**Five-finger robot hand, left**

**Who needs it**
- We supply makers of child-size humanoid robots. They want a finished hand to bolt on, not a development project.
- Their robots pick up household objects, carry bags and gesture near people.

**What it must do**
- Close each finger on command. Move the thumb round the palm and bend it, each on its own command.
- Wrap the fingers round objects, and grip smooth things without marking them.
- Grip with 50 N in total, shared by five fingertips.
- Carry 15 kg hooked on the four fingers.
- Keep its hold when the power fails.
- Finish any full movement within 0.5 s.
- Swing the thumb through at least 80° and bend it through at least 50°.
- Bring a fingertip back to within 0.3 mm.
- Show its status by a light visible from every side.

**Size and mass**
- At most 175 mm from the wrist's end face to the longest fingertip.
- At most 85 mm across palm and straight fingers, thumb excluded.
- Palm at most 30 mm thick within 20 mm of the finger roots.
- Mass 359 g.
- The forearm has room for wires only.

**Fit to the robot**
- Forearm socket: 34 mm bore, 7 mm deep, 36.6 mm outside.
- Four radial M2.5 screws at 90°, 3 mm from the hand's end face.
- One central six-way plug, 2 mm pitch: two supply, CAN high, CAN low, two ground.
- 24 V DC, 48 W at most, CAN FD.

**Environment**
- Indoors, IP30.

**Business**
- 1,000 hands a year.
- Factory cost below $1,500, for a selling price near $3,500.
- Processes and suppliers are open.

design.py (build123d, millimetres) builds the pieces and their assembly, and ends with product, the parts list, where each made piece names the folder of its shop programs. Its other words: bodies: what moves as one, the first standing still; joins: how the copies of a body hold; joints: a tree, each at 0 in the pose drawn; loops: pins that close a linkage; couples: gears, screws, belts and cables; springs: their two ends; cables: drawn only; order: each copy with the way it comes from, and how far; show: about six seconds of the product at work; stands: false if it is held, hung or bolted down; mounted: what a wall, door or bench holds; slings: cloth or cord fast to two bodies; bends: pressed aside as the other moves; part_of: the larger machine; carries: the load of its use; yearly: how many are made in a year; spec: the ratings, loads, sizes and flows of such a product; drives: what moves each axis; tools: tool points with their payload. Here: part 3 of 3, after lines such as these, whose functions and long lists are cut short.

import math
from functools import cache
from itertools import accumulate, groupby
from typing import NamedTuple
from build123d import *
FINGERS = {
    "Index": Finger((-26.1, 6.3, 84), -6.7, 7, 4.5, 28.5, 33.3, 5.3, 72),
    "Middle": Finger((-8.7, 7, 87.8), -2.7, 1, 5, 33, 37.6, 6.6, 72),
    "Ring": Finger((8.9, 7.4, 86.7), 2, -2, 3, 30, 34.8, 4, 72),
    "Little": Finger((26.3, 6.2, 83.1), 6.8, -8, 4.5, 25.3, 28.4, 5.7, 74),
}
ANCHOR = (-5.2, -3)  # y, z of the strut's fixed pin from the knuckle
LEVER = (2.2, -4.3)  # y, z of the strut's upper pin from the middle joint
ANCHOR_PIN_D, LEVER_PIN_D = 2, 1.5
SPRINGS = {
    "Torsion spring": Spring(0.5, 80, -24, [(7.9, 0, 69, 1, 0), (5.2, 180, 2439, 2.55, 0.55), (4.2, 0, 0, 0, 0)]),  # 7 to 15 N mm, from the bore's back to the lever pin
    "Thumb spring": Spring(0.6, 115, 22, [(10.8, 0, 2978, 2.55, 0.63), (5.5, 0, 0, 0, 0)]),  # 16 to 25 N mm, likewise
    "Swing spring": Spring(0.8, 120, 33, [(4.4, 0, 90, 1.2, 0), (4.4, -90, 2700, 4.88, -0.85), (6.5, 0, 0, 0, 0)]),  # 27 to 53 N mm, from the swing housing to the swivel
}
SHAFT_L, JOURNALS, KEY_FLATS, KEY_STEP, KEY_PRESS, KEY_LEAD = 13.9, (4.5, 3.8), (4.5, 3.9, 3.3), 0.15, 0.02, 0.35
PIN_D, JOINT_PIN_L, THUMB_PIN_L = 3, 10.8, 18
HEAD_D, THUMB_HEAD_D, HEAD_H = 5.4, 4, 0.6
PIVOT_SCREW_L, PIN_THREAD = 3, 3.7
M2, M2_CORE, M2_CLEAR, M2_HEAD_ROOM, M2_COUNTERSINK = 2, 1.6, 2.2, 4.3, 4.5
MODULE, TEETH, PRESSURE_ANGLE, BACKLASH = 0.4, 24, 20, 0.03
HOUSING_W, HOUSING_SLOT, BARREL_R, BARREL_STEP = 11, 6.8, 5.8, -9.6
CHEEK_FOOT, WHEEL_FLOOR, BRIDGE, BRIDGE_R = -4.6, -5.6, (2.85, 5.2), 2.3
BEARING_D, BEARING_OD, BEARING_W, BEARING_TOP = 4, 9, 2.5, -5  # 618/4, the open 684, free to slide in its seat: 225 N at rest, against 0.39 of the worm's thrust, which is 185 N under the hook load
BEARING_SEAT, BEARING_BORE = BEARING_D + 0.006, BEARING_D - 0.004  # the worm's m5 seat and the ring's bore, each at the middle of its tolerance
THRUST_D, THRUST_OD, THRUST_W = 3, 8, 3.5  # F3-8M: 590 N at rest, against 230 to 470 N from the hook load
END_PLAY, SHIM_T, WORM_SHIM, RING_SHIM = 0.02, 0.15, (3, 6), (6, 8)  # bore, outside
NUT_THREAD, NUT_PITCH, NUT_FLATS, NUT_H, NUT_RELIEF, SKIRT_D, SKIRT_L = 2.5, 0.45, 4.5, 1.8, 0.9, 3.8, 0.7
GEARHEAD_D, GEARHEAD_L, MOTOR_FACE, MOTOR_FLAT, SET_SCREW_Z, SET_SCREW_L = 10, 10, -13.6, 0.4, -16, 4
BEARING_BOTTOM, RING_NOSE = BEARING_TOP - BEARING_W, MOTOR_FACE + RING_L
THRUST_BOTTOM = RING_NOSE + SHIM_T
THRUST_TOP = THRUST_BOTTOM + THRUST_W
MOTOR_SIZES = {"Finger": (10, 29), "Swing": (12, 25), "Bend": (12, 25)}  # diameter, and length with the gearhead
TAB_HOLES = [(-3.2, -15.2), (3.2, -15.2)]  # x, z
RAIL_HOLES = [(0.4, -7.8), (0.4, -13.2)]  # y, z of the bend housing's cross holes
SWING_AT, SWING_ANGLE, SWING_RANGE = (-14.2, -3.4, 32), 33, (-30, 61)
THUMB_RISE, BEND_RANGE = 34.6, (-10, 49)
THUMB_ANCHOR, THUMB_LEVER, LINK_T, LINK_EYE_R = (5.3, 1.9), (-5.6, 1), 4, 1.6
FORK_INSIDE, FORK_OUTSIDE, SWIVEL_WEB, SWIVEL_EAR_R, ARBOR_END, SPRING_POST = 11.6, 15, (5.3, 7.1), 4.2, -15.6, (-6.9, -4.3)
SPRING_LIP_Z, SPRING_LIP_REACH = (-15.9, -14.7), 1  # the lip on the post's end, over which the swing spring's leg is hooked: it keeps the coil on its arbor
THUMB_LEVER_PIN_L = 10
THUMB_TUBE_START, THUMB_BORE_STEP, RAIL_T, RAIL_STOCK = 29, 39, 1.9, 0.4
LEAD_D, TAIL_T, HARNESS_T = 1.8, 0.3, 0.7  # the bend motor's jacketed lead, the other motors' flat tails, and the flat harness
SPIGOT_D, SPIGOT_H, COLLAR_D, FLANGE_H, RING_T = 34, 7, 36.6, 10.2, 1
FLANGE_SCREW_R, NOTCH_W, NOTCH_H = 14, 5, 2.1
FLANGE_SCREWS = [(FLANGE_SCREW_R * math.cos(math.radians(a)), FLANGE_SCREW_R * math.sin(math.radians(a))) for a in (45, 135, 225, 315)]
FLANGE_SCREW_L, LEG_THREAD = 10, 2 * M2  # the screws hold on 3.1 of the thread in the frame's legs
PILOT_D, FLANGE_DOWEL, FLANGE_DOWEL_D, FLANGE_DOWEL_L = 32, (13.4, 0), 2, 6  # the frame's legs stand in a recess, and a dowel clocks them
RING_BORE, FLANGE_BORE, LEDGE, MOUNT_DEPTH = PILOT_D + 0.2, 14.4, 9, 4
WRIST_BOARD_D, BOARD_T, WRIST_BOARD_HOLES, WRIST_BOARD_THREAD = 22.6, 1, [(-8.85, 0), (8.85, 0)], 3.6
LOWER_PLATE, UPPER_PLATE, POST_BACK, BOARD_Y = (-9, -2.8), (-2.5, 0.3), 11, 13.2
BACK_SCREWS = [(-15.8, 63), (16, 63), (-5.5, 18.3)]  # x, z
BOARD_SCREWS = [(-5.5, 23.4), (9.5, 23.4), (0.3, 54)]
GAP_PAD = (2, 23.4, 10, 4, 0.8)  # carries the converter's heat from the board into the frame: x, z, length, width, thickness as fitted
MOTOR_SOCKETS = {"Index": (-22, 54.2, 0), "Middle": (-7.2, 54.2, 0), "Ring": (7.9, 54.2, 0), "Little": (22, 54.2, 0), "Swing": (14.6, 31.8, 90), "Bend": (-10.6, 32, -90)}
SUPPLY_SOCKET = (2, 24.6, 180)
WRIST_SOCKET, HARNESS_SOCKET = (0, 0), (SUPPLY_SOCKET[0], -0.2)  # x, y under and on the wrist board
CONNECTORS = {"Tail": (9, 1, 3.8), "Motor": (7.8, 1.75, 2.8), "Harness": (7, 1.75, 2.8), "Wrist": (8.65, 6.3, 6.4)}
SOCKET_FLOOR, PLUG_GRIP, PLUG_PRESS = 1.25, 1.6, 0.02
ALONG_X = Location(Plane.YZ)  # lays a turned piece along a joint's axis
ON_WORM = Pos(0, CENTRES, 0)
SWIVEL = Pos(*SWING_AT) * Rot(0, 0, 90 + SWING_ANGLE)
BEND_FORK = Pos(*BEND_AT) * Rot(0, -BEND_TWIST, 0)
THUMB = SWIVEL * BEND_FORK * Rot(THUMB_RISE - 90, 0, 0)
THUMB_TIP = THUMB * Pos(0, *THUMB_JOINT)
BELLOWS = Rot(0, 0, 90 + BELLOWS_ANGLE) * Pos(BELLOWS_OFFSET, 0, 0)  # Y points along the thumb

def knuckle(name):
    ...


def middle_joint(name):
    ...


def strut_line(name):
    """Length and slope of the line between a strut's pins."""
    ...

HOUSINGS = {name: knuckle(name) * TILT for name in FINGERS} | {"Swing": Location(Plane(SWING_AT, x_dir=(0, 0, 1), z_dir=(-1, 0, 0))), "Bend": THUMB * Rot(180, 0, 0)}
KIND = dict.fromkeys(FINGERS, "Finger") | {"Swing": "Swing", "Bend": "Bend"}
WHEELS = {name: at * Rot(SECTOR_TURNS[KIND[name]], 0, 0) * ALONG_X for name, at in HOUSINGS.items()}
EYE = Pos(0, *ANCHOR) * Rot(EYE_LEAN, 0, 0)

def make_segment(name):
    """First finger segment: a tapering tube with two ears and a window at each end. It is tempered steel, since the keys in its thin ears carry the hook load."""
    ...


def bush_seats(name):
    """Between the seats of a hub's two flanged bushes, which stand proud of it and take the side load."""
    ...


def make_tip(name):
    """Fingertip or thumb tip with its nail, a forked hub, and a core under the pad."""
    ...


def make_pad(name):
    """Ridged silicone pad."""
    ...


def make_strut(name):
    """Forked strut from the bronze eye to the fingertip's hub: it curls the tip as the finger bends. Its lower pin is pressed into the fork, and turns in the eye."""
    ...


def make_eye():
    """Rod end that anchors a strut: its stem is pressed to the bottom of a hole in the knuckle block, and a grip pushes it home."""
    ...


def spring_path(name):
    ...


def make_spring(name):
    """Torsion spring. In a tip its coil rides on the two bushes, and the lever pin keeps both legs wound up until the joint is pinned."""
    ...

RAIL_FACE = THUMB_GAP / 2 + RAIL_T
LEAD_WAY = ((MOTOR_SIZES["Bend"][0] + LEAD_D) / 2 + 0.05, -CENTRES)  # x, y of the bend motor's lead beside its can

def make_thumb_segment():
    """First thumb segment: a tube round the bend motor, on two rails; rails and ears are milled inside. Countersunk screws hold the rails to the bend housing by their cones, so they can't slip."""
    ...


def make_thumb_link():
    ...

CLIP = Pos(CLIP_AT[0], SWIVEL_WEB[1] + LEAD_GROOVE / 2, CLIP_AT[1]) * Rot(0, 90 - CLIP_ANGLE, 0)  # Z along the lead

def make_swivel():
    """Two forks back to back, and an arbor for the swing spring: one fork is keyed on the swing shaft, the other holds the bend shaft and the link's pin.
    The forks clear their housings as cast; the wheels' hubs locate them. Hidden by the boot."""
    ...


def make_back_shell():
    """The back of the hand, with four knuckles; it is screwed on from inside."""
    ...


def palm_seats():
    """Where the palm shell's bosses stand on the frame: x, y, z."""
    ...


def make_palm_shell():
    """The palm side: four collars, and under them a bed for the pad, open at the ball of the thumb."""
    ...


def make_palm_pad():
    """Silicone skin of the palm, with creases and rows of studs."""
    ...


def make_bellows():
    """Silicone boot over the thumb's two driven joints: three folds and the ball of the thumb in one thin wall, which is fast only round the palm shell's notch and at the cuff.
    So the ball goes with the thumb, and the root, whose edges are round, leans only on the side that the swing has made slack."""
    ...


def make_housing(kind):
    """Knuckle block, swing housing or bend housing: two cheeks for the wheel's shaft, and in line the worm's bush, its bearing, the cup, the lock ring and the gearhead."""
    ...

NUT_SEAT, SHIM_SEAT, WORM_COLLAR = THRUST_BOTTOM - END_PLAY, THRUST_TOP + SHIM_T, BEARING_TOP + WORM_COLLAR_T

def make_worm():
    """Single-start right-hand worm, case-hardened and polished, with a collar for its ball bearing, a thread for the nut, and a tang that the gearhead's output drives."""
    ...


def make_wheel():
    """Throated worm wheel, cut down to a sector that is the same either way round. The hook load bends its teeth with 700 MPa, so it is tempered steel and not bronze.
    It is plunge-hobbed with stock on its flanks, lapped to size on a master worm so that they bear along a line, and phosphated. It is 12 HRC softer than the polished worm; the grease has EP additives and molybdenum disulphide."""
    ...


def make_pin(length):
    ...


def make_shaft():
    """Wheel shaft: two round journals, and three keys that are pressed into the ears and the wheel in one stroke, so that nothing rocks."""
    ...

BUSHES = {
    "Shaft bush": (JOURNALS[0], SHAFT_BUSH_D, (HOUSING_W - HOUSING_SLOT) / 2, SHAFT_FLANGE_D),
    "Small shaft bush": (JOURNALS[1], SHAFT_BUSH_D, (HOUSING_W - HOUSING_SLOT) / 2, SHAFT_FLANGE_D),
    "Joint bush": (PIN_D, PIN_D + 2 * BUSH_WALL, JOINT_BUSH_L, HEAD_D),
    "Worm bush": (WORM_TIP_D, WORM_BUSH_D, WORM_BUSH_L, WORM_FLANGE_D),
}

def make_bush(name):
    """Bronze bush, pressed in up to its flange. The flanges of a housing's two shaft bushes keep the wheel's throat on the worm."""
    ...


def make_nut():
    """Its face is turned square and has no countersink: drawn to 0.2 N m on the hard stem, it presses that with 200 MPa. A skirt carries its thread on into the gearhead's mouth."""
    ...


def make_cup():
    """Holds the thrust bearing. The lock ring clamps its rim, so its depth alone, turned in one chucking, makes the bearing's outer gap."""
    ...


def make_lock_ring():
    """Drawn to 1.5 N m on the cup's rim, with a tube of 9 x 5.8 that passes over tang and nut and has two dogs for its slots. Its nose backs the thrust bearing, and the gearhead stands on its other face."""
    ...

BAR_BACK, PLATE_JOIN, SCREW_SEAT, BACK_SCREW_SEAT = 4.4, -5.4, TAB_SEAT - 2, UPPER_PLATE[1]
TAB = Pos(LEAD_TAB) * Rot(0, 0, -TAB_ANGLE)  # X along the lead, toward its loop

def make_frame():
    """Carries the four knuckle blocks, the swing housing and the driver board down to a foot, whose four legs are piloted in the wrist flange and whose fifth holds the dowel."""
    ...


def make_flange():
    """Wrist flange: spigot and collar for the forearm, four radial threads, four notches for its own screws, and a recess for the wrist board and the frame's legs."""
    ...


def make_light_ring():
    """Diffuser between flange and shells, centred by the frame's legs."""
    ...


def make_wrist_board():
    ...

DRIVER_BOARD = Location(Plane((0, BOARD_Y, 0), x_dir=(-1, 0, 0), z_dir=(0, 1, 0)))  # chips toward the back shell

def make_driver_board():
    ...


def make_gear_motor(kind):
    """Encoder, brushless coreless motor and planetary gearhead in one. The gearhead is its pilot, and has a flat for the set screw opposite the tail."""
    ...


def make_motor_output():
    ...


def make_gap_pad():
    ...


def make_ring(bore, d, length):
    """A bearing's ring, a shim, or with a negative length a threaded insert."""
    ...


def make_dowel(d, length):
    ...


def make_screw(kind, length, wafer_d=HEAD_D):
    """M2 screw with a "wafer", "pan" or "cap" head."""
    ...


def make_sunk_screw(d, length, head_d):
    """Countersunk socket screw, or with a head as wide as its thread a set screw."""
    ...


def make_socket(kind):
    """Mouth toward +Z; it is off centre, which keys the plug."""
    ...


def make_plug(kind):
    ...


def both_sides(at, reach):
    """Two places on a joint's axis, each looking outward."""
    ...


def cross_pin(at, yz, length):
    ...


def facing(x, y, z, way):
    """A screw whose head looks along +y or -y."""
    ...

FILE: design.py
def lying(kind):
    """A socket on its side, about the middle of its footprint."""
    w, thick, length = CONNECTORS[kind]
    return Pos(0, thick / 2, -length / 2)


def on_board(kind, x, z, turn):
    return Pos(x, BOARD_Y + BOARD_T, z) * Rot(0, turn, 0) * lying(kind)


def strut_at(name):
    return knuckle(name) * Pos(0, *ANCHOR) * Rot(-strut_line(name)[1], 0, 0)


WORMS = {name: at * ON_WORM for name, at in HOUSINGS.items()}
TIP_JOINTS = {name: middle_joint(name) for name in FINGERS} | {"Thumb": THUMB_TIP}
PIVOTS = [(at, SHAFT_L) for at in HOUSINGS.values()] + [(middle_joint(name), JOINT_PIN_L) for name in FINGERS]

SWING_COIL = Pos(*SWING_AT) * Pos(0, 0, (SPRING_LIP_Z[1] - FORK_OUTSIDE / 2) / 2)
SOCKETS = {name: on_board("Motor" if name == "Bend" else "Tail", *at) for name, at in MOTOR_SOCKETS.items()}
TAILS = [*FINGERS, "Swing"]
HARNESS = [on_board("Harness", *SUPPLY_SOCKET), Pos(*HARNESS_SOCKET, LEDGE + BOARD_T) * Rot(90, 180, 0) * lying("Harness")]

if __name__ == "__main__":
    assembly = Compound(children=[
        make_frame(),  # Frame-1
        make_flange(),  # Wrist flange-1
        Pos(*FLANGE_DOWEL, LEDGE - FLANGE_DOWEL_L / 2) * make_dowel(FLANGE_DOWEL_D, FLANGE_DOWEL_L),  # Flange dowel-1
        Pos(0, 0, FLANGE_H) * make_light_ring(),  # Light ring-1
        make_back_shell(),  # Back shell-1
        make_palm_shell(),  # Palm shell-1
        make_palm_pad(),  # Palm pad-1
        make_bellows(),  # Bellows-1
        knuckle("Index") * make_segment("Index"),  # Index segment-1
        knuckle("Middle") * make_segment("Middle"),  # Middle segment-1
        knuckle("Ring") * make_segment("Ring"),  # Ring segment-1
        knuckle("Little") * make_segment("Little"),  # Little segment-1
        middle_joint("Index") * make_tip("Index"),  # Index tip-1
        middle_joint("Middle") * make_tip("Middle"),  # Middle tip-1
        middle_joint("Ring") * make_tip("Ring"),  # Ring tip-1
        middle_joint("Little") * make_tip("Little"),  # Little tip-1
        middle_joint("Index") * make_pad("Index"),  # Index pad-1
        middle_joint("Middle") * make_pad("Middle"),  # Middle pad-1
        middle_joint("Ring") * make_pad("Ring"),  # Ring pad-1
        middle_joint("Little") * make_pad("Little"),  # Little pad-1
        strut_at("Index") * make_strut("Index"),  # Index strut-1
        strut_at("Middle") * make_strut("Middle"),  # Middle strut-1
        strut_at("Ring") * make_strut("Ring"),  # Ring strut-1
        strut_at("Little") * make_strut("Little"),  # Little strut-1
        *[middle_joint(name) * ALONG_X * make_spring("Torsion spring") for name in FINGERS],  # Torsion spring
        *[knuckle(name) * EYE * make_eye() for name in FINGERS],  # Bronze eye
        *[cross_pin(knuckle(name), ANCHOR, 10) * make_dowel(ANCHOR_PIN_D, 10) for name in FINGERS],  # Anchor pin
        *[cross_pin(middle_joint(name), LEVER, 8) * make_dowel(LEVER_PIN_D, 8) for name in FINGERS],  # Lever pin
        *[middle_joint(name) * ALONG_X * make_pin(JOINT_PIN_L) for name in FINGERS],  # Joint pin
        SWIVEL * make_swivel(),  # Swivel-1
        SWING_COIL * make_spring("Swing spring"),  # Swing spring-1
        THUMB * make_thumb_segment(),  # Thumb segment-1
        THUMB_TIP * make_tip("Thumb"),  # Thumb tip-1
        THUMB_TIP * make_pad("Thumb"),  # Thumb pad-1
        THUMB_TIP * ALONG_X * make_spring("Thumb spring"),  # Thumb spring-1
        cross_pin(THUMB, (0, 0), LINK_T) * make_thumb_link(),  # Thumb link-1
        cross_pin(THUMB, THUMB_ANCHOR, 14) * make_dowel(ANCHOR_PIN_D, 14),  # Thumb anchor pin-1
        cross_pin(THUMB_TIP, THUMB_LEVER, THUMB_LEVER_PIN_L) * make_dowel(LEVER_PIN_D, THUMB_LEVER_PIN_L),  # Thumb lever pin-1
        THUMB_TIP * ALONG_X * make_pin(THUMB_PIN_L),  # Thumb pin-1
        *[place * make_screw("wafer", PIVOT_SCREW_L, THUMB_HEAD_D) for place in both_sides(THUMB_TIP, THUMB_PIN_L / 2)],  # Thumb screw
        *[HOUSINGS[name] * make_housing("Knuckle") for name in FINGERS],  # Knuckle block
        HOUSINGS["Swing"] * make_housing("Swing"),  # Swing housing-1
        HOUSINGS["Bend"] * make_housing("Bend"),  # Bend housing-1
        *[at * make_worm() for at in WORMS.values()],  # Worm
        *[at * Pos(0, 0, BRIDGE[0]) * make_bush("Worm bush") for at in WORMS.values()],  # Worm bush
        *[at * Pos(0, 0, BEARING_BOTTOM) * make_ring(BEARING_BORE, 5.2, BEARING_W) for at in WORMS.values()],  # Bearing inner ring
        *[at * Pos(0, 0, BEARING_BOTTOM) * make_ring(5.3, BEARING_OD, BEARING_W) for at in WORMS.values()],  # Bearing outer ring
        *[at * Pos(0, 0, THRUST_BOTTOM + 1) * make_ring(THRUST_D, THRUST_OD - 0.2, THRUST_W - 1) for at in WORMS.values()],  # Thrust shaft washer
        *[at * Pos(0, 0, THRUST_BOTTOM) * make_ring(THRUST_D + 0.2, THRUST_OD, 1) for at in WORMS.values()],  # Thrust housing washer
        *[at * Pos(0, 0, THRUST_TOP) * make_ring(*WORM_SHIM, SHIM_T) for at in WORMS.values()],  # Worm shim
        *[at * Pos(0, 0, RING_NOSE) * make_ring(*RING_SHIM, SHIM_T) for at in WORMS.values()],  # Ring shim
        *[at * make_cup() for at in WORMS.values()],  # Bearing cup
        *[at * Pos(0, 0, NUT_SEAT - NUT_H) * make_nut() for at in WORMS.values()],  # Worm nut
        *[at * make_lock_ring() for at in WORMS.values()],  # Lock ring
        *[WORMS[name] * make_gear_motor("Finger") for name in FINGERS],  # Finger motor
        *[WORMS[name] * make_motor_output() for name in FINGERS],  # Finger motor output
        WORMS["Swing"] * make_gear_motor("Swing"),  # Swing motor-1
        WORMS["Swing"] * make_motor_output(),  # Swing motor output-1
        WORMS["Bend"] * make_gear_motor("Bend"),  # Bend motor-1
        WORMS["Bend"] * make_motor_output(),  # Bend motor output-1
        *[at * facing(0, MOTOR_FLAT - GEARHEAD_D / 2 - SET_SCREW_L, SET_SCREW_Z, -1) * make_sunk_screw(M2, SET_SCREW_L, M2) for at in WORMS.values()],  # Motor set screw
        *[at * make_wheel() for at in WHEELS.values()],  # Worm wheel
        *[at * make_shaft() for at in WHEELS.values()],  # Knuckle shaft
        *[both_sides(at, HOUSING_SLOT / 2)[0] * make_bush("Shaft bush") for at in HOUSINGS.values()],  # Shaft bush
        *[both_sides(at, HOUSING_SLOT / 2)[1] * make_bush("Small shaft bush") for at in HOUSINGS.values()],  # Small shaft bush
        *[place * make_bush("Joint bush") for name, at in TIP_JOINTS.items() for place in both_sides(at, -bush_seats(name) / 2)[::-1]],  # Joint bush
        *[place * make_screw("wafer", PIVOT_SCREW_L) for at, length in PIVOTS for place in both_sides(at, length / 2)],  # Pivot screw
        *[HOUSINGS[name] * facing(x, SCREW_SEAT, z, -1) * make_screw("pan", 6) for name in FINGERS for x, z in TAB_HOLES],  # Block screw
        *[HOUSINGS["Swing"] * facing(x, LOWER_PLATE[0] - SWING_AT[1], z, -1) * make_screw("pan", 8) for x, z in TAB_HOLES],  # Swing screw
        *[place * make_sunk_screw(M2, 5, M2_COUNTERSINK) for yz in RAIL_HOLES for place in both_sides(HOUSINGS["Bend"] * Pos(0, *yz), RAIL_FACE)],  # Rail screw
        *[Pos(x, y, NOTCH_H) * Rot(180, 0, 0) * make_screw("cap", FLANGE_SCREW_L) for x, y in FLANGE_SCREWS],  # Flange screw
        *[facing(x, BACK_SCREW_SEAT, z, -1) * make_screw("pan", 14) for x, z in BACK_SCREWS],  # Back screw
        *[facing(x, POST_BACK, z, -1) * make_ring(M2, 3, -4) for x, z in BACK_SCREWS],  # Insert
        *[facing(x, y - 1, z, -1) * make_screw("pan", 4) for x, y, z in palm_seats()],  # Palm screw
        DRIVER_BOARD * make_driver_board(),  # Driver board-1
        Pos(GAP_PAD[0], BOARD_Y - GAP_PAD[4] / 2, GAP_PAD[1]) * make_gap_pad(),  # Gap pad-1
        Pos(0, 0, LEDGE) * make_wrist_board(),  # Wrist board-1
        *[facing(x, BOARD_Y + BOARD_T, z, 1) * make_screw("pan", 4) for x, z in BOARD_SCREWS],  # Board screw
        *[Pos(x, y, LEDGE + BOARD_T) * make_screw("pan", 4) for x, y in WRIST_BOARD_HOLES],  # Board screw
        *[SOCKETS[name] * make_socket("Tail") for name in TAILS],  # Tail socket
        SOCKETS["Bend"] * make_socket("Motor"),  # Motor socket-1
        SOCKETS["Bend"] * make_plug("Motor"),  # Motor plug-1
        *[at * make_socket("Harness") for at in HARNESS],  # Harness socket
        *[at * make_plug("Harness") for at in HARNESS],  # Harness plug
        Pos(*WRIST_SOCKET, LEDGE) * Rot(180, 0, 0) * make_socket("Wrist"),  # Wrist socket-1
    ])


# ================================================================ the product

DRIVES = [*FINGERS, "Swing", "Bend"]
JOINT = {name: name.lower() for name in FINGERS} | {"Swing": "thumb swing", "Bend": "thumb bend"}
HOUSING = {name: f"Knuckle block-{k + 1}" for k, name in enumerate(FINGERS)} | {"Swing": "Swing housing-1", "Bend": "Bend housing-1"}
N = {name: k + 1 for k, name in enumerate(DRIVES)}
LEVER_PIN = {name: f"Lever pin-{N[name]}" for name in FINGERS} | {"Thumb": "Thumb lever pin-1"}
WHITE, DARK = "#f4f4f4 paint", "#3b3b3d rubber"
MOTOR, OUTPUT = ({name: f"{KIND[name]} {what}-{N[name] if name in FINGERS else 1}" for name in DRIVES} for what in ("motor", "motor output"))
# rated and peak N m, the driver's current limit at peak, gearhead, grams; the gearheads are as slow as a stroke in 0.4 s allows: 195, 231 and 156 degrees a second unloaded
MOTORS = {"Finger": (0.0015, 0.0022, 1, 64, 15), "Swing": (0.0018, 0.0027, 1.2, 54, 17), "Bend": (0.0018, 0.0027, 1.2, 80, 17)}
MOTOR_RPM, GEARHEAD_EFFICIENCY, WORM_EFFICIENCY = 50000, 0.75, 0.45  # the worm is greased, and its thrust is on balls either way


def point(at, x=0, y=0, z=0):
    return [round(v, 3) for v in (at * Pos(x, y, z)).position]


def way(at, x=0, y=0, z=0):
    return [round(v, 5) for v in (at * Pos(x, y, z)).position - at.position]


def copies(piece, *numbers):
    return [f"{piece}-{k}" for k in numbers]


def pair(piece, k):
    return copies(piece, 2 * k - 1, 2 * k)


def put(names, at=Location(), x=0, y=0, z=0):
    """A step of assembly: the copies come in from x, y, z of the axes at."""
    travel = math.hypot(x, y, z)
    return {"put": [names] if isinstance(names, str) else names, "from": way(at, x / travel, y / travel, z / travel), "travel": travel}


def from_both_sides(piece, k, at):
    return [put(copy, at, 12 * side) for copy, side in zip(pair(piece, k), (1, -1))]


def group(name, first, *steps):
    return {"group": name, "steps": [{"put": [first]}, *steps]}


def drive_steps(name):
    k, at = N[name], HOUSINGS[name]
    bushes = [{"put": [f"{bush}-{k}"], "path": [way(at, -2.6 * side), way(at, y=-14)]} for bush, side in (("Shaft bush", 1), ("Small shaft bush", -1))]
    return [
        group(f"worm {k}", f"Worm-{k}", put([f"Bearing inner ring-{k}", f"Bearing outer ring-{k}"], at, z=-12), put(f"Worm shim-{k}", at, z=-9), put(f"Bearing cup-{k}", at, z=-9),
              put([f"Thrust shaft washer-{k}", f"Thrust housing washer-{k}"], at, z=-8), put(f"Ring shim-{k}", at, z=-5), put(f"Worm nut-{k}", at, z=-5)),
        group(f"drive {k}", HOUSING[name], *bushes, put(f"Worm bush-{k}", at, z=-26), put(f"@worm {k}", at, z=-26), put(f"Lock ring-{k}", at, z=-10),
              put([MOTOR[name], OUTPUT[name]], at, z=-14), put(f"Motor set screw-{k}", at, y=-8), put(f"Worm wheel-{k}", at, y=-16)),
    ]


def tip_steps(name, k, spring, link, *link_from):
    at = TIP_JOINTS[name]
    return group(f"tip {k}", f"{name} tip-1", put(f"{name} pad-1", at, y=-14, z=6), put(spring, at, z=-16), *from_both_sides("Joint bush", k, at), put(link, at, *link_from), put(LEVER_PIN[name], at, 14))


def finger_steps(name):
    k, at = N[name], knuckle(name)
    return [
        *drive_steps(name),
        tip_steps(name, k, f"Torsion spring-{k}", f"{name} strut-1", 0, 0, -10),
        group(f"finger {k}", f"{name} segment-1", {"put": [f"@tip {k}"], "path": [way(at, 0, 4.1, 11), way(at, 0, 0, 36)]}, put(f"Joint pin-{k}", at, 14), *from_both_sides("Pivot screw", k + 6, at)),
        group(f"module {k}", f"@drive {k}", put(f"Bronze eye-{k}", at * EYE, z=18), put(f"@finger {k}", at, y=-2.5, z=20), put(f"Knuckle shaft-{k}", at, 18), *from_both_sides("Pivot screw", k, at), put(f"Anchor pin-{k}", at, 14)),
    ]


def thumb_steps():
    swing, bend = HOUSINGS["Swing"], HOUSINGS["Bend"]
    return [
        *drive_steps("Swing"), *drive_steps("Bend"),
        tip_steps("Thumb", 5, "Thumb spring-1", "Thumb link-1", 0, -3, -14),
        group("thumb", "Thumb segment-1", {"put": ["@tip 5"], "path": [way(THUMB, 0, 0, 3), way(THUMB, 0, -5, 5), way(THUMB, 0, 0, 50)]}, put("Thumb pin-1", THUMB, 22), *from_both_sides("Thumb screw", 1, THUMB),
              put("@drive 6", THUMB, z=-45), *from_both_sides("Rail screw", 1, bend), *from_both_sides("Rail screw", 2, bend),
              put("Swivel-1", SWIVEL, y=-22), put("Knuckle shaft-6", bend, 20), *from_both_sides("Pivot screw", 6, bend), put("Thumb anchor pin-1", bend, 20),
              put("@drive 5", SWIVEL, y=-20), put("Knuckle shaft-5", swing, 20), *from_both_sides("Pivot screw", 5, swing), put("Swing spring-1", z=-16)),
    ]


def lead(d, finish, *stations):
    return {"d": d, "finish": finish, "through": [[body, list(at), list(heading)] for body, at, heading in stations]}


def plugged(at, kind):
    """A lead's end in the back of its plug."""
    return "frame", point(at, z=CONNECTORS[kind][2] + PLUG_GRIP), way(at, z=-1)


def tail(name):
    """A motor's flat tail leaves the side of its encoder; a finger's runs under the board, and turns round its edge into the socket."""
    at, (d, length), mouth = SOCKETS[name], MOTOR_SIZES[KIND[name]], CONNECTORS["Tail"][2]
    under = [(point(at, 0, -2.2, -5), way(at, z=1)), (point(at, 0, -1.85, mouth + 1), way(at, z=1)), (point(at, 0, -0.85, mouth + 2.5), way(at, y=1))] * (name in FINGERS)
    stations = [(point(WORMS[name], y=d / 2, z=MOTOR_FACE - length + 1.3), way(WORMS[name], y=1)), *under, (point(at, 0, 0.07, mouth), way(at, z=-1))]
    return lead(TAIL_T, "#c8791e plastic", *[("frame", *station) for station in stations])


def bend_lead():
    """From the thumb's tube to the swivel's clip the lead hangs in a free loop of 49 mm, outside the rail and over the end of the bend shaft; from there to the frame's tab
    in one of 30 mm, round the swing axis, which arches to z = 45.5 and keeps 1 mm from the frame and the motors. Neither is pulled or bent to less than 5.5 mm anywhere in the thumb's range."""
    fork, clip, side = SWIVEL * BEND_FORK, SWIVEL * CLIP, FORK_OUTSIDE / 2 + 0.65 * LEAD_D
    on_thumb = [(point(THUMB, *LEAD_WAY, z), way(THUMB, z=-1)) for z in (37, THUMB_TUBE_START)] + [(point(THUMB, 8, -6, 22), way(THUMB, 0.18, 0.3, -0.94))]
    on_swivel = [(point(fork, side, 2.6, 2), way(fork, 0, -0.6, -0.8)), (point(fork, side + 0.3, -8.2, 1.1), way(fork, 0, -0.75, 0.66)), *[(point(clip, z=z), way(clip, z=1)) for z in (-1, 1)],
                 ((-14.7, -9.3, 44.6), (0.95, 0.13, 0.29))]
    on_frame = [((-7.6, -3.4, 43.9), (0.22, 0.92, -0.32)), *[(point(TAB, x), way(TAB, -1)) for x in (1, -1)], ((-18.1, 9.7, 39.8), (-0.59, 0.59, -0.55)), ((-19.0, 13.5, 34.8), (0.42, 0.47, -0.77))]
    stations = [(body, *station) for body, found in (("thumb", on_thumb), ("swivel", on_swivel), ("frame", on_frame)) for station in found]
    return lead(LEAD_D, "black plastic", *stations, plugged(SOCKETS["Bend"], "Motor"))


def thread(d, pitch, start, end, male=False):
    return {"male": male, "d": d, "pitch": pitch, "from": list(start), "to": list(end)}


def made(material, finish, *names):
    return {name: {"folder": name.lower().replace(" ", "_"), "material": material, "finish": finish} for name in names}


def gear_motor(kind):
    (d, length), (rated, peak, amps, ratio, grams) = MOTOR_SIZES[kind], MOTORS[kind]
    unit = f"brushless coreless gear motor {d} x {length}, 12 V, {MOTOR_RPM} rpm, {1000 * rated:g} mNm, {amps:g} A at peak, planetary {ratio}:1, with absolute rotor encoder"
    return {f"{kind} motor": {"bought": unit, "material": "stainless steel 304", "finish": "dark grey steel", "grams": grams},
            f"{kind} motor output": {"bought": unit, "material": "stainless steel 420", "finish": "steel", "grams": 0.15}}


def joint_torques(name):
    rated, peak, amps, ratio, grams = MOTORS[KIND[name]]
    return {word: round(nm * ratio * GEARHEAD_EFFICIENCY * TEETH * WORM_EFFICIENCY, 2) for word, nm in (("rated", rated), ("peak", peak))}


def wafer_screw(head_d, finish):
    return {"bought": f"wafer-head socket screw M2x{PIVOT_SCREW_L}, head {head_d} x {HEAD_H}", "material": "stainless steel 304", "finish": finish, "grams": 0.17,
            "threads": [thread(M2, 0.4, (0, 0, 0), (0, 0, -PIVOT_SCREW_L), True)]}


def spring(copy, at, first, second):
    """From the tip of its first leg on one body to the tip of its second on another."""
    path = spring_path(copy.rsplit("-", 1)[0])
    return {"copy": copy, "from": [first, point(at, *(path[0] @ 0))], "to": [second, point(at, *(path[-1] @ 1))]}


def hard_steel(name, grams):
    return {"bought": name, "material": "bearing steel 100Cr6", "finish": "ground steel", "grams": grams}


def dowel(d, length, grams):
    return hard_steel(f"hardened dowel pin {d:g} m6 x {length}, steel, ISO 8734", grams)


def shim(bore, d):
    return {"bought": f"precision shim ring {bore} x {d} x {SHIM_T}, picked from a graded set", "material": "spring steel", "finish": "steel", "grams": 0.025}


def connector(name):
    return {"bought": name, "material": "PA6-GF30", "finish": "#e9e2cf plastic", "grams": 0.06}


each = lambda what: [f"{name} {what}" for name in FINGERS]
pieces = {
    **made("aluminium 7075-T6", "anodised aluminium", "Frame", "Knuckle block", "Swing housing", "Bend housing"),
    **made("aluminium 6061-T6", "anodised aluminium", "Wrist flange"),
    **made("acrylic", "#45b4ff plastic", "Light ring"),
    **made("PC-ABS", "#f4f4f4 plastic", "Back shell", "Palm shell"),
    **made("silicone", DARK, "Palm pad", "Bellows", "Thumb pad", *each("pad")),
    **made("aluminium A356", WHITE, "Thumb segment", "Thumb tip", *each("tip")),
    **made("alloy steel 42CrMo4", WHITE, *each("segment")),
    **made("stainless steel 304", "stainless steel", *each("strut")),
    **{name: piece | {"flexible": True} for name, piece in made("stainless spring steel 301", "stainless steel", *SPRINGS).items()},
    **made("stainless steel 303", "stainless steel", "Joint pin", "Thumb pin", "Lock ring", "Bearing cup"),
    **made("alloy steel 42CrMo4", "blackened steel", "Swivel", "Knuckle shaft", "Worm wheel", "Worm nut"),
    **made("case-hardening steel 16MnCr5", "ground steel", "Worm"),
    **made("phosphor bronze", "bronze", *BUSHES, "Bronze eye", "Thumb link"),
    **made("FR4", "green", "Driver board", "Wrist board"),
    **gear_motor("Finger"), **gear_motor("Swing"), **gear_motor("Bend"),
    "Bearing inner ring": hard_steel("ball bearing 618/4, open, 4 x 9 x 2.5, radial play MC5", 0.17),
    "Bearing outer ring": hard_steel("ball bearing 618/4, open, 4 x 9 x 2.5, radial play MC5", 0.46),
    "Thrust shaft washer": hard_steel("thrust ball bearing F3-8M, 3 x 8 x 3.5", 0.55),
    "Thrust housing washer": hard_steel("thrust ball bearing F3-8M, 3 x 8 x 3.5", 0.3),  # free at its rim: its groove centres it on the balls, and the radial bearing alone locates the worm
    "Worm shim": shim(*WORM_SHIM),
    "Ring shim": shim(*RING_SHIM),
    "Motor set screw": {"bought": f"ISO4026 M2x{SET_SCREW_L}"},
    "Anchor pin": dowel(ANCHOR_PIN_D, 10, 0.25),
    "Thumb anchor pin": dowel(ANCHOR_PIN_D, 14, 0.35),
    "Lever pin": dowel(LEVER_PIN_D, 8, 0.11),
    "Thumb lever pin": dowel(LEVER_PIN_D, THUMB_LEVER_PIN_L, 0.14),
    "Flange dowel": dowel(FLANGE_DOWEL_D, FLANGE_DOWEL_L, 0.15),
    "Pivot screw": wafer_screw(HEAD_D, "stainless steel"),
    "Thumb screw": wafer_screw(THUMB_HEAD_D, "blackened steel"),
    "Rail screw": {"bought": "ISO10642 M2x5"},
    "Block screw": {"bought": "ISO7045 M2x6"},
    "Swing screw": {"bought": "ISO7045 M2x8"},
    "Flange screw": {"bought": f"ISO4762 M2x{FLANGE_SCREW_L}"},
    "Back screw": {"bought": "ISO7045 M2x14"},
    "Palm screw": {"bought": "ISO7045 M2x4"},
    "Board screw": {"bought": "ISO7045 M2x4"},
    "Insert": {"bought": "INSERT M2x4"},
    "Gap pad": {"bought": "self-adhesive thermal gap pad, 6 W/mK, 10 x 4 x 1", "material": "silicone", "finish": "#8d97a8 rubber", "grams": 0.12},
    "Tail socket": connector("Hirose FH34 socket for a flat tail, 14 ways, 0.5 A each, three to a phase"),
    "Motor socket": connector("Hirose DF52 socket, 7 ways, 2 A"),
    "Motor plug": connector("Hirose DF52 plug, 7 ways, 2 A"),
    "Harness socket": connector("Hirose DF52 socket, 6 ways, 2 A"),
    "Harness plug": connector("Hirose DF52 plug, 6 ways, 2 A"),
    "Wrist socket": connector("Molex Milli-Grid shrouded header, 6 ways, 2 A: supply, supply, CAN high, CAN low, ground, ground") | {"grams": 0.4},
}

bodies, joints, loops, couples, springs, joins = {"frame": ["Frame-1"]}, [], [], [], [], []
hinge = lambda name, on, moves, at, yz=(0, 0), **more: {"name": name, "type": "hinge", "on": on, "moves": moves, "at": point(at, 0, *yz), "axis": way(at, 1), **more}

for name, f in FINGERS.items():
    k, low, at, tip = N[name], JOINT[name], knuckle(name), middle_joint(name)
    bodies[low] = [f"{name} segment-1", f"Worm wheel-{k}", f"Knuckle shaft-{k}", f"Joint pin-{k}", f"Torsion spring-{k}", *pair("Pivot screw", k), *pair("Pivot screw", k + 6)]
    bodies[f"{low} tip"] = [f"{name} tip-1", f"{name} pad-1", LEVER_PIN[name], *pair("Joint bush", k)]
    bodies[f"{low} strut"] = [f"{name} strut-1", f"Anchor pin-{k}"]
    joints += [hinge(low, "frame", low, at, range=[0, f.travel]), hinge(f"{low} tip", low, f"{low} tip", tip), hinge(f"{low} strut", "frame", f"{low} strut", at, ANCHOR)]
    loops.append({"between": [f"{low} strut", f"{low} tip"], "at": point(tip, 0, *LEVER), "axis": way(at, 1)})
    springs.append(spring(f"Torsion spring-{k}", tip * ALONG_X, low, f"{low} tip"))
    joins += [[f"Bronze eye-{k}", HOUSING[name], "press"], [f"Anchor pin-{k}", f"{name} strut-1", "press"], [f"Knuckle shaft-{k}", f"{name} segment-1", "press"]]

bodies["swivel"] = ["Swivel-1", "Thumb anchor pin-1", *copies("Knuckle shaft", 5, 6), *copies("Worm wheel", 5, 6), *copies("Pivot screw", 9, 10, 11, 12)]
bodies["thumb"] = ["Thumb segment-1", "Bend housing-1", "Bend motor-1", "Thumb pin-1", "Thumb spring-1", *pair("Thumb screw", 1), *copies("Rail screw", 1, 2, 3, 4),
                   *[f"{piece}-6" for piece in ("Worm bush", "Bearing outer ring", "Bearing cup", "Thrust housing washer", "Ring shim", "Lock ring", "Motor set screw", "Shaft bush", "Small shaft bush")]]
bodies["thumb tip"] = ["Thumb tip-1", "Thumb pad-1", LEVER_PIN["Thumb"], *pair("Joint bush", 5)]
bodies["thumb link"] = ["Thumb link-1"]
joints += [
    hinge("thumb swing", "frame", "swivel", HOUSINGS["Swing"], range=list(SWING_RANGE)),
    hinge("thumb bend", "swivel", "thumb", THUMB, range=list(BEND_RANGE)),
    hinge("thumb tip", "thumb", "thumb tip", THUMB_TIP),
    hinge("thumb link", "swivel", "thumb link", THUMB, THUMB_ANCHOR),
]
loops.append({"between": ["thumb link", "thumb tip"], "at": point(THUMB_TIP, 0, *THUMB_LEVER), "axis": way(THUMB, 1)})
springs += [spring("Thumb spring-1", THUMB_TIP * ALONG_X, "thumb", "thumb tip"), spring("Swing spring-1", SWING_COIL, "frame", "swivel")]

# Every thread in metal is drawn tight on a shoulder, and set with removable thread locker.
for name in DRIVES:
    k, worm = N[name], f"{JOINT[name]} worm"
    bodies[worm] = [f"Worm-{k}", OUTPUT[name], f"Bearing inner ring-{k}", f"Thrust shaft washer-{k}", f"Worm shim-{k}", f"Worm nut-{k}"]
    joints.append({"name": worm, "type": "hinge", "on": "thumb" if name == "Bend" else "frame", "moves": worm, "at": point(WORMS[name]), "axis": way(WORMS[name], z=1)})
    couples.append({"follows": worm, "drive": JOINT[name], "ratio": TEETH if name == "Bend" else -TEETH, "between": [f"Worm-{k}", f"Worm wheel-{k}"]})
    joins += [[f"{bush}-{k}", HOUSING[name], "press"] for bush in ("Worm bush", "Shaft bush", "Small shaft bush")]
    joins += [[f"Bearing inner ring-{k}", f"Worm-{k}", "press"], [f"Knuckle shaft-{k}", f"Worm wheel-{k}", "press"], [f"Worm nut-{k}", f"Worm-{k}", "glue"]]

for k, name in enumerate(TIP_JOINTS, 1):
    joins += [[part, f"{name} tip-1", "press"] for part in (LEVER_PIN[name], *pair("Joint bush", k))] + [[f"{name} pad-1", f"{name} tip-1", "glue"]]

DRIVER_SOCKETS = [*copies("Tail socket", 1, 2, 3, 4, 5), "Motor socket-1", "Harness socket-1"]
joins += [[part, "Swivel-1", "press"] for part in ("Thumb anchor pin-1", *copies("Knuckle shaft", 5, 6))]
joins += [["Flange dowel-1", "Frame-1", "press"], ["Gap pad-1", "Frame-1", "glue"], *[[insert, "Back shell-1", "press"] for insert in copies("Insert", 1, 2, 3)]]
# Barbed pegs hold the pad. The boot's rim is bonded flat round the primed palm shell's notch, inside the back shell and to the pad's edge, with neutral-curing (alkoxy) RTV silicone that can be cut for service.
joins += [["Palm pad-1", "Palm shell-1", "snap"], *[["Bellows-1", part, "glue"] for part in ("Palm shell-1", "Back shell-1", "Palm pad-1")]]
joins += [[socket, "Driver board-1", "solder"] for socket in DRIVER_SOCKETS] + [["Harness socket-2", "Wrist board-1", "solder"], ["Wrist socket-1", "Wrist board-1", "solder"]]
joins += [["Motor plug-1", "Motor socket-1", "press"], *[[f"Harness plug-{k}", f"Harness socket-{k}", "press"] for k in (1, 2)]]

THUMB_ROOT = ["Swivel-1", "Thumb anchor pin-1", "Thumb link-1", "Thumb segment-1", "Bend housing-1", "Bend motor-1", *pair("Pivot screw", 6), *bodies["thumb bend worm"],
              *[f"{piece}-6" for piece in ("Worm wheel", "Knuckle shaft", "Shaft bush", "Small shaft bush", "Worm bush", "Bearing outer ring", "Bearing cup", "Thrust housing washer", "Ring shim", "Lock ring")]]
fingers_at = lambda *angles: dict(zip(map(str.lower, FINGERS), angles))

product = {
    "name": "Five-finger dexterous hand, left",
    "yearly": 1000,
    "part_of": "humanoid robot",
    "stands": False,
    "mounted": ["Wrist flange-1"],
    "pieces": pieces,
    "bodies": bodies,
    "joins": joins,
    "joints": joints,
    "loops": loops,
    "couples": couples,
    "springs": springs,
    # The boot's rim stays on the shells; its cuff is stretched on the thumb above a bead. Its folds open fully only at the end of the swing, where its back is stretched by 7% at most.
    "slings": [["Bellows-1", "frame", "thumb"]],
    # The thumb's root, with the drive inside it, carries the boot's thin wall with it. That takes about 60 N mm, and with the swing spring a seventh of the rated torque.
    "bends": [["Bellows-1", copy] for copy in THUMB_ROOT],
    # The rotor encoders are absolute, and the worms can't turn without power, so the controller stores each turn count when the supply falls and starts where it stopped.
    # The first homing is at the open ends, on metal: a fingertip's tongue on its segment at -1.8, the swivel on the swing housing at -34.4, the bend housing's lobe on the link's pin at -10.9.
    # It runs at a third of the rated current, and no stop is reached through the thumb link.
    "drives": [{"joint": JOINT[name], "by": [MOTOR[name], OUTPUT[name]], **joint_torques(name), "speed": speed} for name, speed in zip(DRIVES, (180, 180, 180, 185, 230, 150))],
    # 50 N of grip shared by five pads
    "tools": [{"on": f"{name} tip-1", "at": point(middle_joint(name), 0, -6.5, f.second / 2), "payload_kg": 1} for name, f in FINGERS.items()] + [{"on": "Thumb tip-1", "at": point(THUMB_TIP, 0, -8, 12), "payload_kg": 1}],
    # The hook load of 15 kg hangs on the bent fingers; it stands here square to the straight ones, which asks more of the frame
    "carries": [{"on": [f"{name} segment-1" for name in FINGERS], "newtons": 150, "way": [0, 1, 0]}],

    # Rails: 12 to 48 V, 2 A at 24 V, from the wrist socket (pins 1 and 2; ground 5 and 6; CAN FD 3 and 4) through the wrist board's fuse and surge diode and the flat harness to the driver board, which damps the cable;
    # 12 V, 3.5 A for the bridges, from its step-down converter; 3.3 V, 0.15 A for controller, encoders and CAN, from a second step-down converter; the light ring's lamps run on the wrist board's supply.
    # Each motor (1 A at peak, the thumb's 1.2 A) has its own three-phase bridge with current amplifiers, and its encoder a data input of the controller: U, V, W, ground, 3.3 V, clock, data.
    # The five tails have three ways for each phase, 1.5 A; the bend motor's round lead has a 2 A plug. The controller holds the six together to 3.5 A, and the supply to 2 A.
    # Braking: the controller reads the 12 V rail, and above 13.5 V brakes by shorting the windings. Without it, a clamp diode takes all six rotors' 0.17 J under 18 V; the rail's chips bear 20.
    # The worms hold without brakes. The hand has no stop button: the host cuts the supply.
    "cables": [
        *[tail(name) for name in TAILS],
        bend_lead(),
        lead(HARNESS_T, "grey plastic", (*plugged(HARNESS[1], "Harness")[:2], (0, 1, 0)), ("frame", (HARNESS_SOCKET[0], 6, 13.9), (0, 0, 1)), ("frame", (HARNESS_SOCKET[0], 10.4, 17.6), (0, 1, 0)), plugged(HARNESS[0], "Harness")),
    ],
    "order": [
        *[step for name in FINGERS for step in finger_steps(name)],
        *thumb_steps(),
        group("driver", "Driver board-1", put(DRIVER_SOCKETS, y=10)),
        group("wrist board", "Wrist board-1", put("Wrist socket-1", z=-8), put("Harness socket-2", z=8), {"put": ["Harness plug-2"], "path": [[0, 2, 0], [0, 0, 8]]}),
        group("wrist", "Wrist flange-1", put("@wrist board", z=12), put(copies("Board screw", 4, 5), z=10)),
        group("back", "Back shell-1", put(copies("Insert", 1, 2, 3), y=-16)),
        {"put": ["Frame-1"]},
        put("Flange dowel-1", z=-10),
        # The frame stands legs up: the light ring goes over them, and the flange shuts it in.
        put("Light ring-1", z=-10),
        put("@wrist", z=-16),
        put(copies("Flange screw", 1, 2, 3, 4), z=-18),
        {"put": ["@thumb"], "path": [[0, 4, 0], [-50, 0, 0]]},
        put(copies("Swing screw", 1, 2), y=-14),
        *[step for name in FINGERS for step in (put(f"@module {N[name]}", HOUSINGS[name], y=30), put(pair("Block screw", N[name]), HOUSINGS[name], y=-14))],
        put("Gap pad-1", y=10),
        put("@driver", y=14),
        put(copies("Board screw", 1, 2, 3), y=10),
        # All seven sockets are now in plain view: the five tails and the two plugs go in from outside the board's edge.
        *[{"put": [plug], "path": [way(at, z=3.2), [0, 8, 0]]} for plug, at in (("Motor plug-1", SOCKETS["Bend"]), ("Harness plug-1", HARNESS[0]))],
        put("@back", y=24),
        put(copies("Back screw", 1, 2, 3), y=-30),
        put("Palm shell-1", y=-70),
        put(copies("Palm screw", 1, 2, 3), y=-16),
        put("Palm pad-1", y=-70),
        {"put": ["Bellows-1"], "path": [way(BELLOWS, -4, 12, 0), way(THUMB, z=90)]},
    ],
    "show": [
        {"move": {"thumb swing": SWING_RANGE[0], "thumb bend": BEND_RANGE[0]}, "seconds": 0.6},
        {"move": fingers_at(10, 30, 50, 72), "seconds": 0.7},
        {"move": fingers_at(70, 70, 70, 72), "seconds": 0.6},
        {"move": fingers_at(0, 0, 0, 0) | {"thumb swing": 0, "thumb bend": 0}, "seconds": 0.8},
        {"move": fingers_at(46, 14, 8, 4) | {"thumb swing": 39, "thumb bend": 24}, "seconds": 1},
        {"move": fingers_at(20, 14, 8, 4) | {"thumb swing": 60, "thumb bend": 4}, "seconds": 0.5},
        {"move": fingers_at(46, 48, 52, 60) | {"thumb swing": 60, "thumb bend": 13}, "seconds": 0.7},
        {"move": fingers_at(0, 0, 0, 0) | {"thumb swing": 0, "thumb bend": 0}, "seconds": 0.9},
    ],
    "spec": {"grams": 359, "volts": 24, "watts": 48, "ip": 30},
}
